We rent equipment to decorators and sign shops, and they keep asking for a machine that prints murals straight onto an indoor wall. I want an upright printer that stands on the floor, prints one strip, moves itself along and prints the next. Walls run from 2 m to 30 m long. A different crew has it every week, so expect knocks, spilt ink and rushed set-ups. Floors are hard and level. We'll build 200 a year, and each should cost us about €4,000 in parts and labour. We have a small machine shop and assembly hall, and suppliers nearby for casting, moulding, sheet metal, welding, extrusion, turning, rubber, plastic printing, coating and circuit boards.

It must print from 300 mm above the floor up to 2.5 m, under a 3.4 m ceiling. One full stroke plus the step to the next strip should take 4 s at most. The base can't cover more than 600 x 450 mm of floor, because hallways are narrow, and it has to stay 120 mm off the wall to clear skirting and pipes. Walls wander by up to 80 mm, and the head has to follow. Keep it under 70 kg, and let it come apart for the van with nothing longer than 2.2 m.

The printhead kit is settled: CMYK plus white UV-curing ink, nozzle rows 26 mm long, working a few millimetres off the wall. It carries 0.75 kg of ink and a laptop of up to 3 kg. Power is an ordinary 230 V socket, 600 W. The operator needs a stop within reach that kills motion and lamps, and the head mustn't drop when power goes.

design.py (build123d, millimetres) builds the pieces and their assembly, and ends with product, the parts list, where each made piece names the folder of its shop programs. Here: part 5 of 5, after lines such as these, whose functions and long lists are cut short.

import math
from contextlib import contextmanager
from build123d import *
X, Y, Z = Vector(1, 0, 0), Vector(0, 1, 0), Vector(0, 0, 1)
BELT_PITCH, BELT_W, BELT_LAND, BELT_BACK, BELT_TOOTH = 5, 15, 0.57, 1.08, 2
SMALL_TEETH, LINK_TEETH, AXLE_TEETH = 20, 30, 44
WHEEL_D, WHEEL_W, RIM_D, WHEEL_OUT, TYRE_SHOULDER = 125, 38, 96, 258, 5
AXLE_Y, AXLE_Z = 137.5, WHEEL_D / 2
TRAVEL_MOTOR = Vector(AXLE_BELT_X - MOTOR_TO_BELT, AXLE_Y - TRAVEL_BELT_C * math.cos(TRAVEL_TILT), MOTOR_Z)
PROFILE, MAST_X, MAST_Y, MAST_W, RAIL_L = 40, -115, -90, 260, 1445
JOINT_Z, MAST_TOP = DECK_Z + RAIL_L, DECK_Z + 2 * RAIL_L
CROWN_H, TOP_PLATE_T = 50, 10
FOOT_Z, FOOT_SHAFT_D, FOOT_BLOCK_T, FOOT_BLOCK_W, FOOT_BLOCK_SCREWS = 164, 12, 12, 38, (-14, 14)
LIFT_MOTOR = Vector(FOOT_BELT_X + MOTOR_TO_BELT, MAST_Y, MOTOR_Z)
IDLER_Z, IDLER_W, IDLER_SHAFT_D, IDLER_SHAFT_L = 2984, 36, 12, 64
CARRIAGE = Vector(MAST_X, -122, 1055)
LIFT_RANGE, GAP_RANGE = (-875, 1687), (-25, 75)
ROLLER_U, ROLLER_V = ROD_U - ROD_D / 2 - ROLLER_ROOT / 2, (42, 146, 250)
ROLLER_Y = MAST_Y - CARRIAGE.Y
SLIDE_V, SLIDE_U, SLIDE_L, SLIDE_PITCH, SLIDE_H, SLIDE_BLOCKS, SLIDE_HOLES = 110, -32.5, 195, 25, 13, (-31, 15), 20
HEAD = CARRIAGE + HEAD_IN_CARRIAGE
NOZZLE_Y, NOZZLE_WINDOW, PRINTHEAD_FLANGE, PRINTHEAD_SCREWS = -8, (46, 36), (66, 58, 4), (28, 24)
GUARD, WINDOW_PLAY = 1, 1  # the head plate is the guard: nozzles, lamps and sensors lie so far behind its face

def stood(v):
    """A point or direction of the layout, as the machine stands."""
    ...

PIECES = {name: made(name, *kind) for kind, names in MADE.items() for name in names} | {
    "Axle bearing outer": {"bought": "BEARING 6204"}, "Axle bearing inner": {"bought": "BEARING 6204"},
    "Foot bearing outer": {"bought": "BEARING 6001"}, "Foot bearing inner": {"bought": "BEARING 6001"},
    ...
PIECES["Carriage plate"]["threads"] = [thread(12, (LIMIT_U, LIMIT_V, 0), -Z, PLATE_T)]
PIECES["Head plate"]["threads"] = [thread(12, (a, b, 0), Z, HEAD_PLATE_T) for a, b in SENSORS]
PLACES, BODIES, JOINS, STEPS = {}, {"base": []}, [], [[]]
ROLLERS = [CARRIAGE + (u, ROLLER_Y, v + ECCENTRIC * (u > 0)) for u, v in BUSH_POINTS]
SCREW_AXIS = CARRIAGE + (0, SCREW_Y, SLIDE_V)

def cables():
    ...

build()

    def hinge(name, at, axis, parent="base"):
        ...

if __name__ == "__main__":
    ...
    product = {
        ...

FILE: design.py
        "pieces": PIECES,
        "bodies": BODIES,
        "joins": JOINS,
        "joints": [
            *[hinge(f"{end} {part}", (s * (WHEEL_OUT - WHEEL_W / 2), y, AXLE_Z), X) for end, y in (("rear", AXLE_Y), ("front", -AXLE_Y)) for part, s in (("axle", 1), ("far wheel", -1))],
            hinge("travel output", TRAVEL_MOTOR, X),
            {"name": "lift", "type": "slide", "on": "base", "moves": "carriage", "at": stood(CARRIAGE + (0, ROLLER_Y, ROLLER_V[1])), "axis": stood(Z), "range": list(LIFT_RANGE)},
            hinge("foot shaft", (MAST_X, MAST_Y, FOOT_Z), X), hinge("lift output", LIFT_MOTOR, X), hinge("idler", (MAST_X, MAST_Y, IDLER_Z), X),
            *[hinge(f"roller {k + 1}", p, Y, "carriage") for k, p in enumerate(ROLLERS)],
            {"name": "gap", "type": "slide", "on": "carriage", "moves": "head", "at": stood(CARRIAGE + (0, -SLIDE_H, SLIDE_V)), "axis": stood(-X), "range": list(GAP_RANGE)},
            hinge("lead screw", SCREW_AXIS, -X, "carriage"),
        ],
        "couples": [
            {"follows": "front axle", "drive": "rear axle", "between": ["Link pulley-1", "Link pulley-2"], "belt": "Link belt-1"},
            {"follows": "front far wheel", "drive": "front axle", "ratio": 1, "between": ["Wheel hub-1", "Axle-1"]},
            {"follows": "rear far wheel", "drive": "rear axle", "ratio": 1, "between": ["Wheel hub-3", "Axle-2"]},
            {"follows": "travel output", "drive": "rear axle", "between": ["Motor pulley-2", "Axle pulley-1"], "belt": "Travel belt-1"},
            {"follows": "foot shaft", "drive": "lift", "ratio": -360 / (SMALL_TEETH * BELT_PITCH), "between": ["Foot pulley-1", "Belt clamp-1"], "belt": "Lift belt-1"},
            {"follows": "lift output", "drive": "foot shaft", "between": ["Motor pulley-1", "Foot pulley-2"], "belt": "Foot belt-1"},
            {"follows": "idler", "drive": "foot shaft", "between": ["Idler-1", "Foot pulley-1"], "belt": "Lift belt-1"},
            *[{"follows": f"roller {k + 1}", "drive": "lift", "between": [f"Roller-{k + 1}", f"Guide rod-{1 + (p.X > MAST_X)}"], "friction": True} for k, p in enumerate(ROLLERS)],
            {"follows": "lead screw", "drive": "gap", "ratio": -90, "between": ["Lead screw-1", "Lead nut-1"], "unit": True},
        ],
        # for level floors: along the wall it tips at 5.3 degrees with full tanks at the top and 7.5 at the bottom; toward the wall at 10 and 14
        "rolls": {"along": stood(Y), "wheels": [["front far wheel", "Tyre-1"], ["front axle", "Tyre-2"], ["rear far wheel", "Tyre-3"], ["rear axle", "Tyre-4"]], "driven_by": "rear axle"},
        "stops": [{"joint": "lift", "at": LIFT_RANGE[0], "between": ["Carriage plate-1", "Buffer-2"]}, {"joint": "lift", "at": LIFT_RANGE[1], "between": ["Roller bush-3", "Top buffer-1"]}],
        "drives": [
            # Every start, stop and reversal is ramped at 200 mm/s2, and a step between strips takes 0.9 s, two of the mast's own swings, so that it ends at rest.
            {"joint": "rear axle", "by": ["Travel motor-1", "Travel output-1"], "rated": 3, "peak": 3, "speed": 180},
            # The driver's limit is set to 340 W: 235 N at full speed take 334 W, and the peak is had up to 390 mm/s. The encoder is absolute, so the lift needs no homing run.
            {"joint": "lift", "by": ["Lift motor-1", "Lift output-1"], "rated": 235, "peak": 600, "speed": 1000, "brake": True},
            {"joint": "gap", "by": ["Gap motor-1", "Lead screw-1"], "rated": 100, "peak": 200, "speed": 40},
        ],
        "tools": [{"on": "Printhead-1", "at": stood(HEAD + (GUARD, NOZZLE_Y, 0)), "payload_kg": 0.75}],  # the ink, which rides in the tanks on the carriage
        "carries": [{"on": ["Tray-1"], "newtons": 30}],
        "spec": {"grams": 60000, "size": [None, None, MAST_TOP + TOP_PLATE_T], "volts": 230, "watts": 600},
        # Mains, 90 to 246 V, 600 W: fused C14 inlet (T8A) > two-pole switch > three supplies; all tabs take fully insulated receptacles, and a P-clip grips the base's feed at each end.
        # Earth: inlet > the panel's stud > cabinet cover, supplies and, by a wire of its own, the deck; from the deck's two earth screws to the rear box, the side box and the drive supply.
        # 48 V, 10.4 A, drive supply: contactor > lift driver (15 A, 30 A peak in the motor, 7.1 A from the rail), travel driver (0.6 A), gap driver (0.3 A); 2.5 mm2 to the lift driver.
        # 24 V, 8.4 A, logic supply: stop board > main board (0.4 A), contactor coil (0.1 A), brake (0.3 A), and through the chain to the key board:
        #   two UV lamps (3.4 A, by its MOSFET), their fans and the head's (0.2 A), 5 V for the laser cross and the two signal lamps,
        #   and, fused at 0.5 A, through the link (grey) to the head board's sensor plugs (0.15 A).
        # 42 V, 1.2 A, head supply: through the chain to the head board > flat cables > printhead.
        # Lift servo: power and brake (orange) and encoder (grey) from the lift driver; the brake's 24 V comes from the stop board through the driver's brake output.
        # On the way down the servo feeds back about 40 W; the driver's chopper burns it in the braking resistor (white).
        # Travel stepper: power (black) and encoder (grey) from the travel driver. Gap stepper: from the gap driver through the chain.
        # Step and direction: main board > each driver (grey). Data: laptop > USB socket > main board > fibre (yellow) > head board.
        # Lift limit, two gap limits and two distance sensors: 24 V, return and signal at the head board's plugs. The key board's three keys: by the link.
        # Stop button (yellow): its first contact holds the stop board's relay, which feeds lamps, contactor and brake; its second breaks contactor and brake itself,
        #   so no one welded contact keeps the drives on. Logic stays on, and the main board waits for a new start.
        "cables": cables(),
        "order": STEPS[0],
        "show": [{"move": {"rear axle": -90, "gap": 30, "lift": -800}, "seconds": 1.8}, {"move": {"lift": 1600}, "seconds": 2.6}, {"move": {"rear axle": -114}, "seconds": 0.9},
                 {"move": {"lift": -800}, "seconds": 2.6}, {"move": {"gap": 0, "lift": 0}, "seconds": 1.5}],
    }
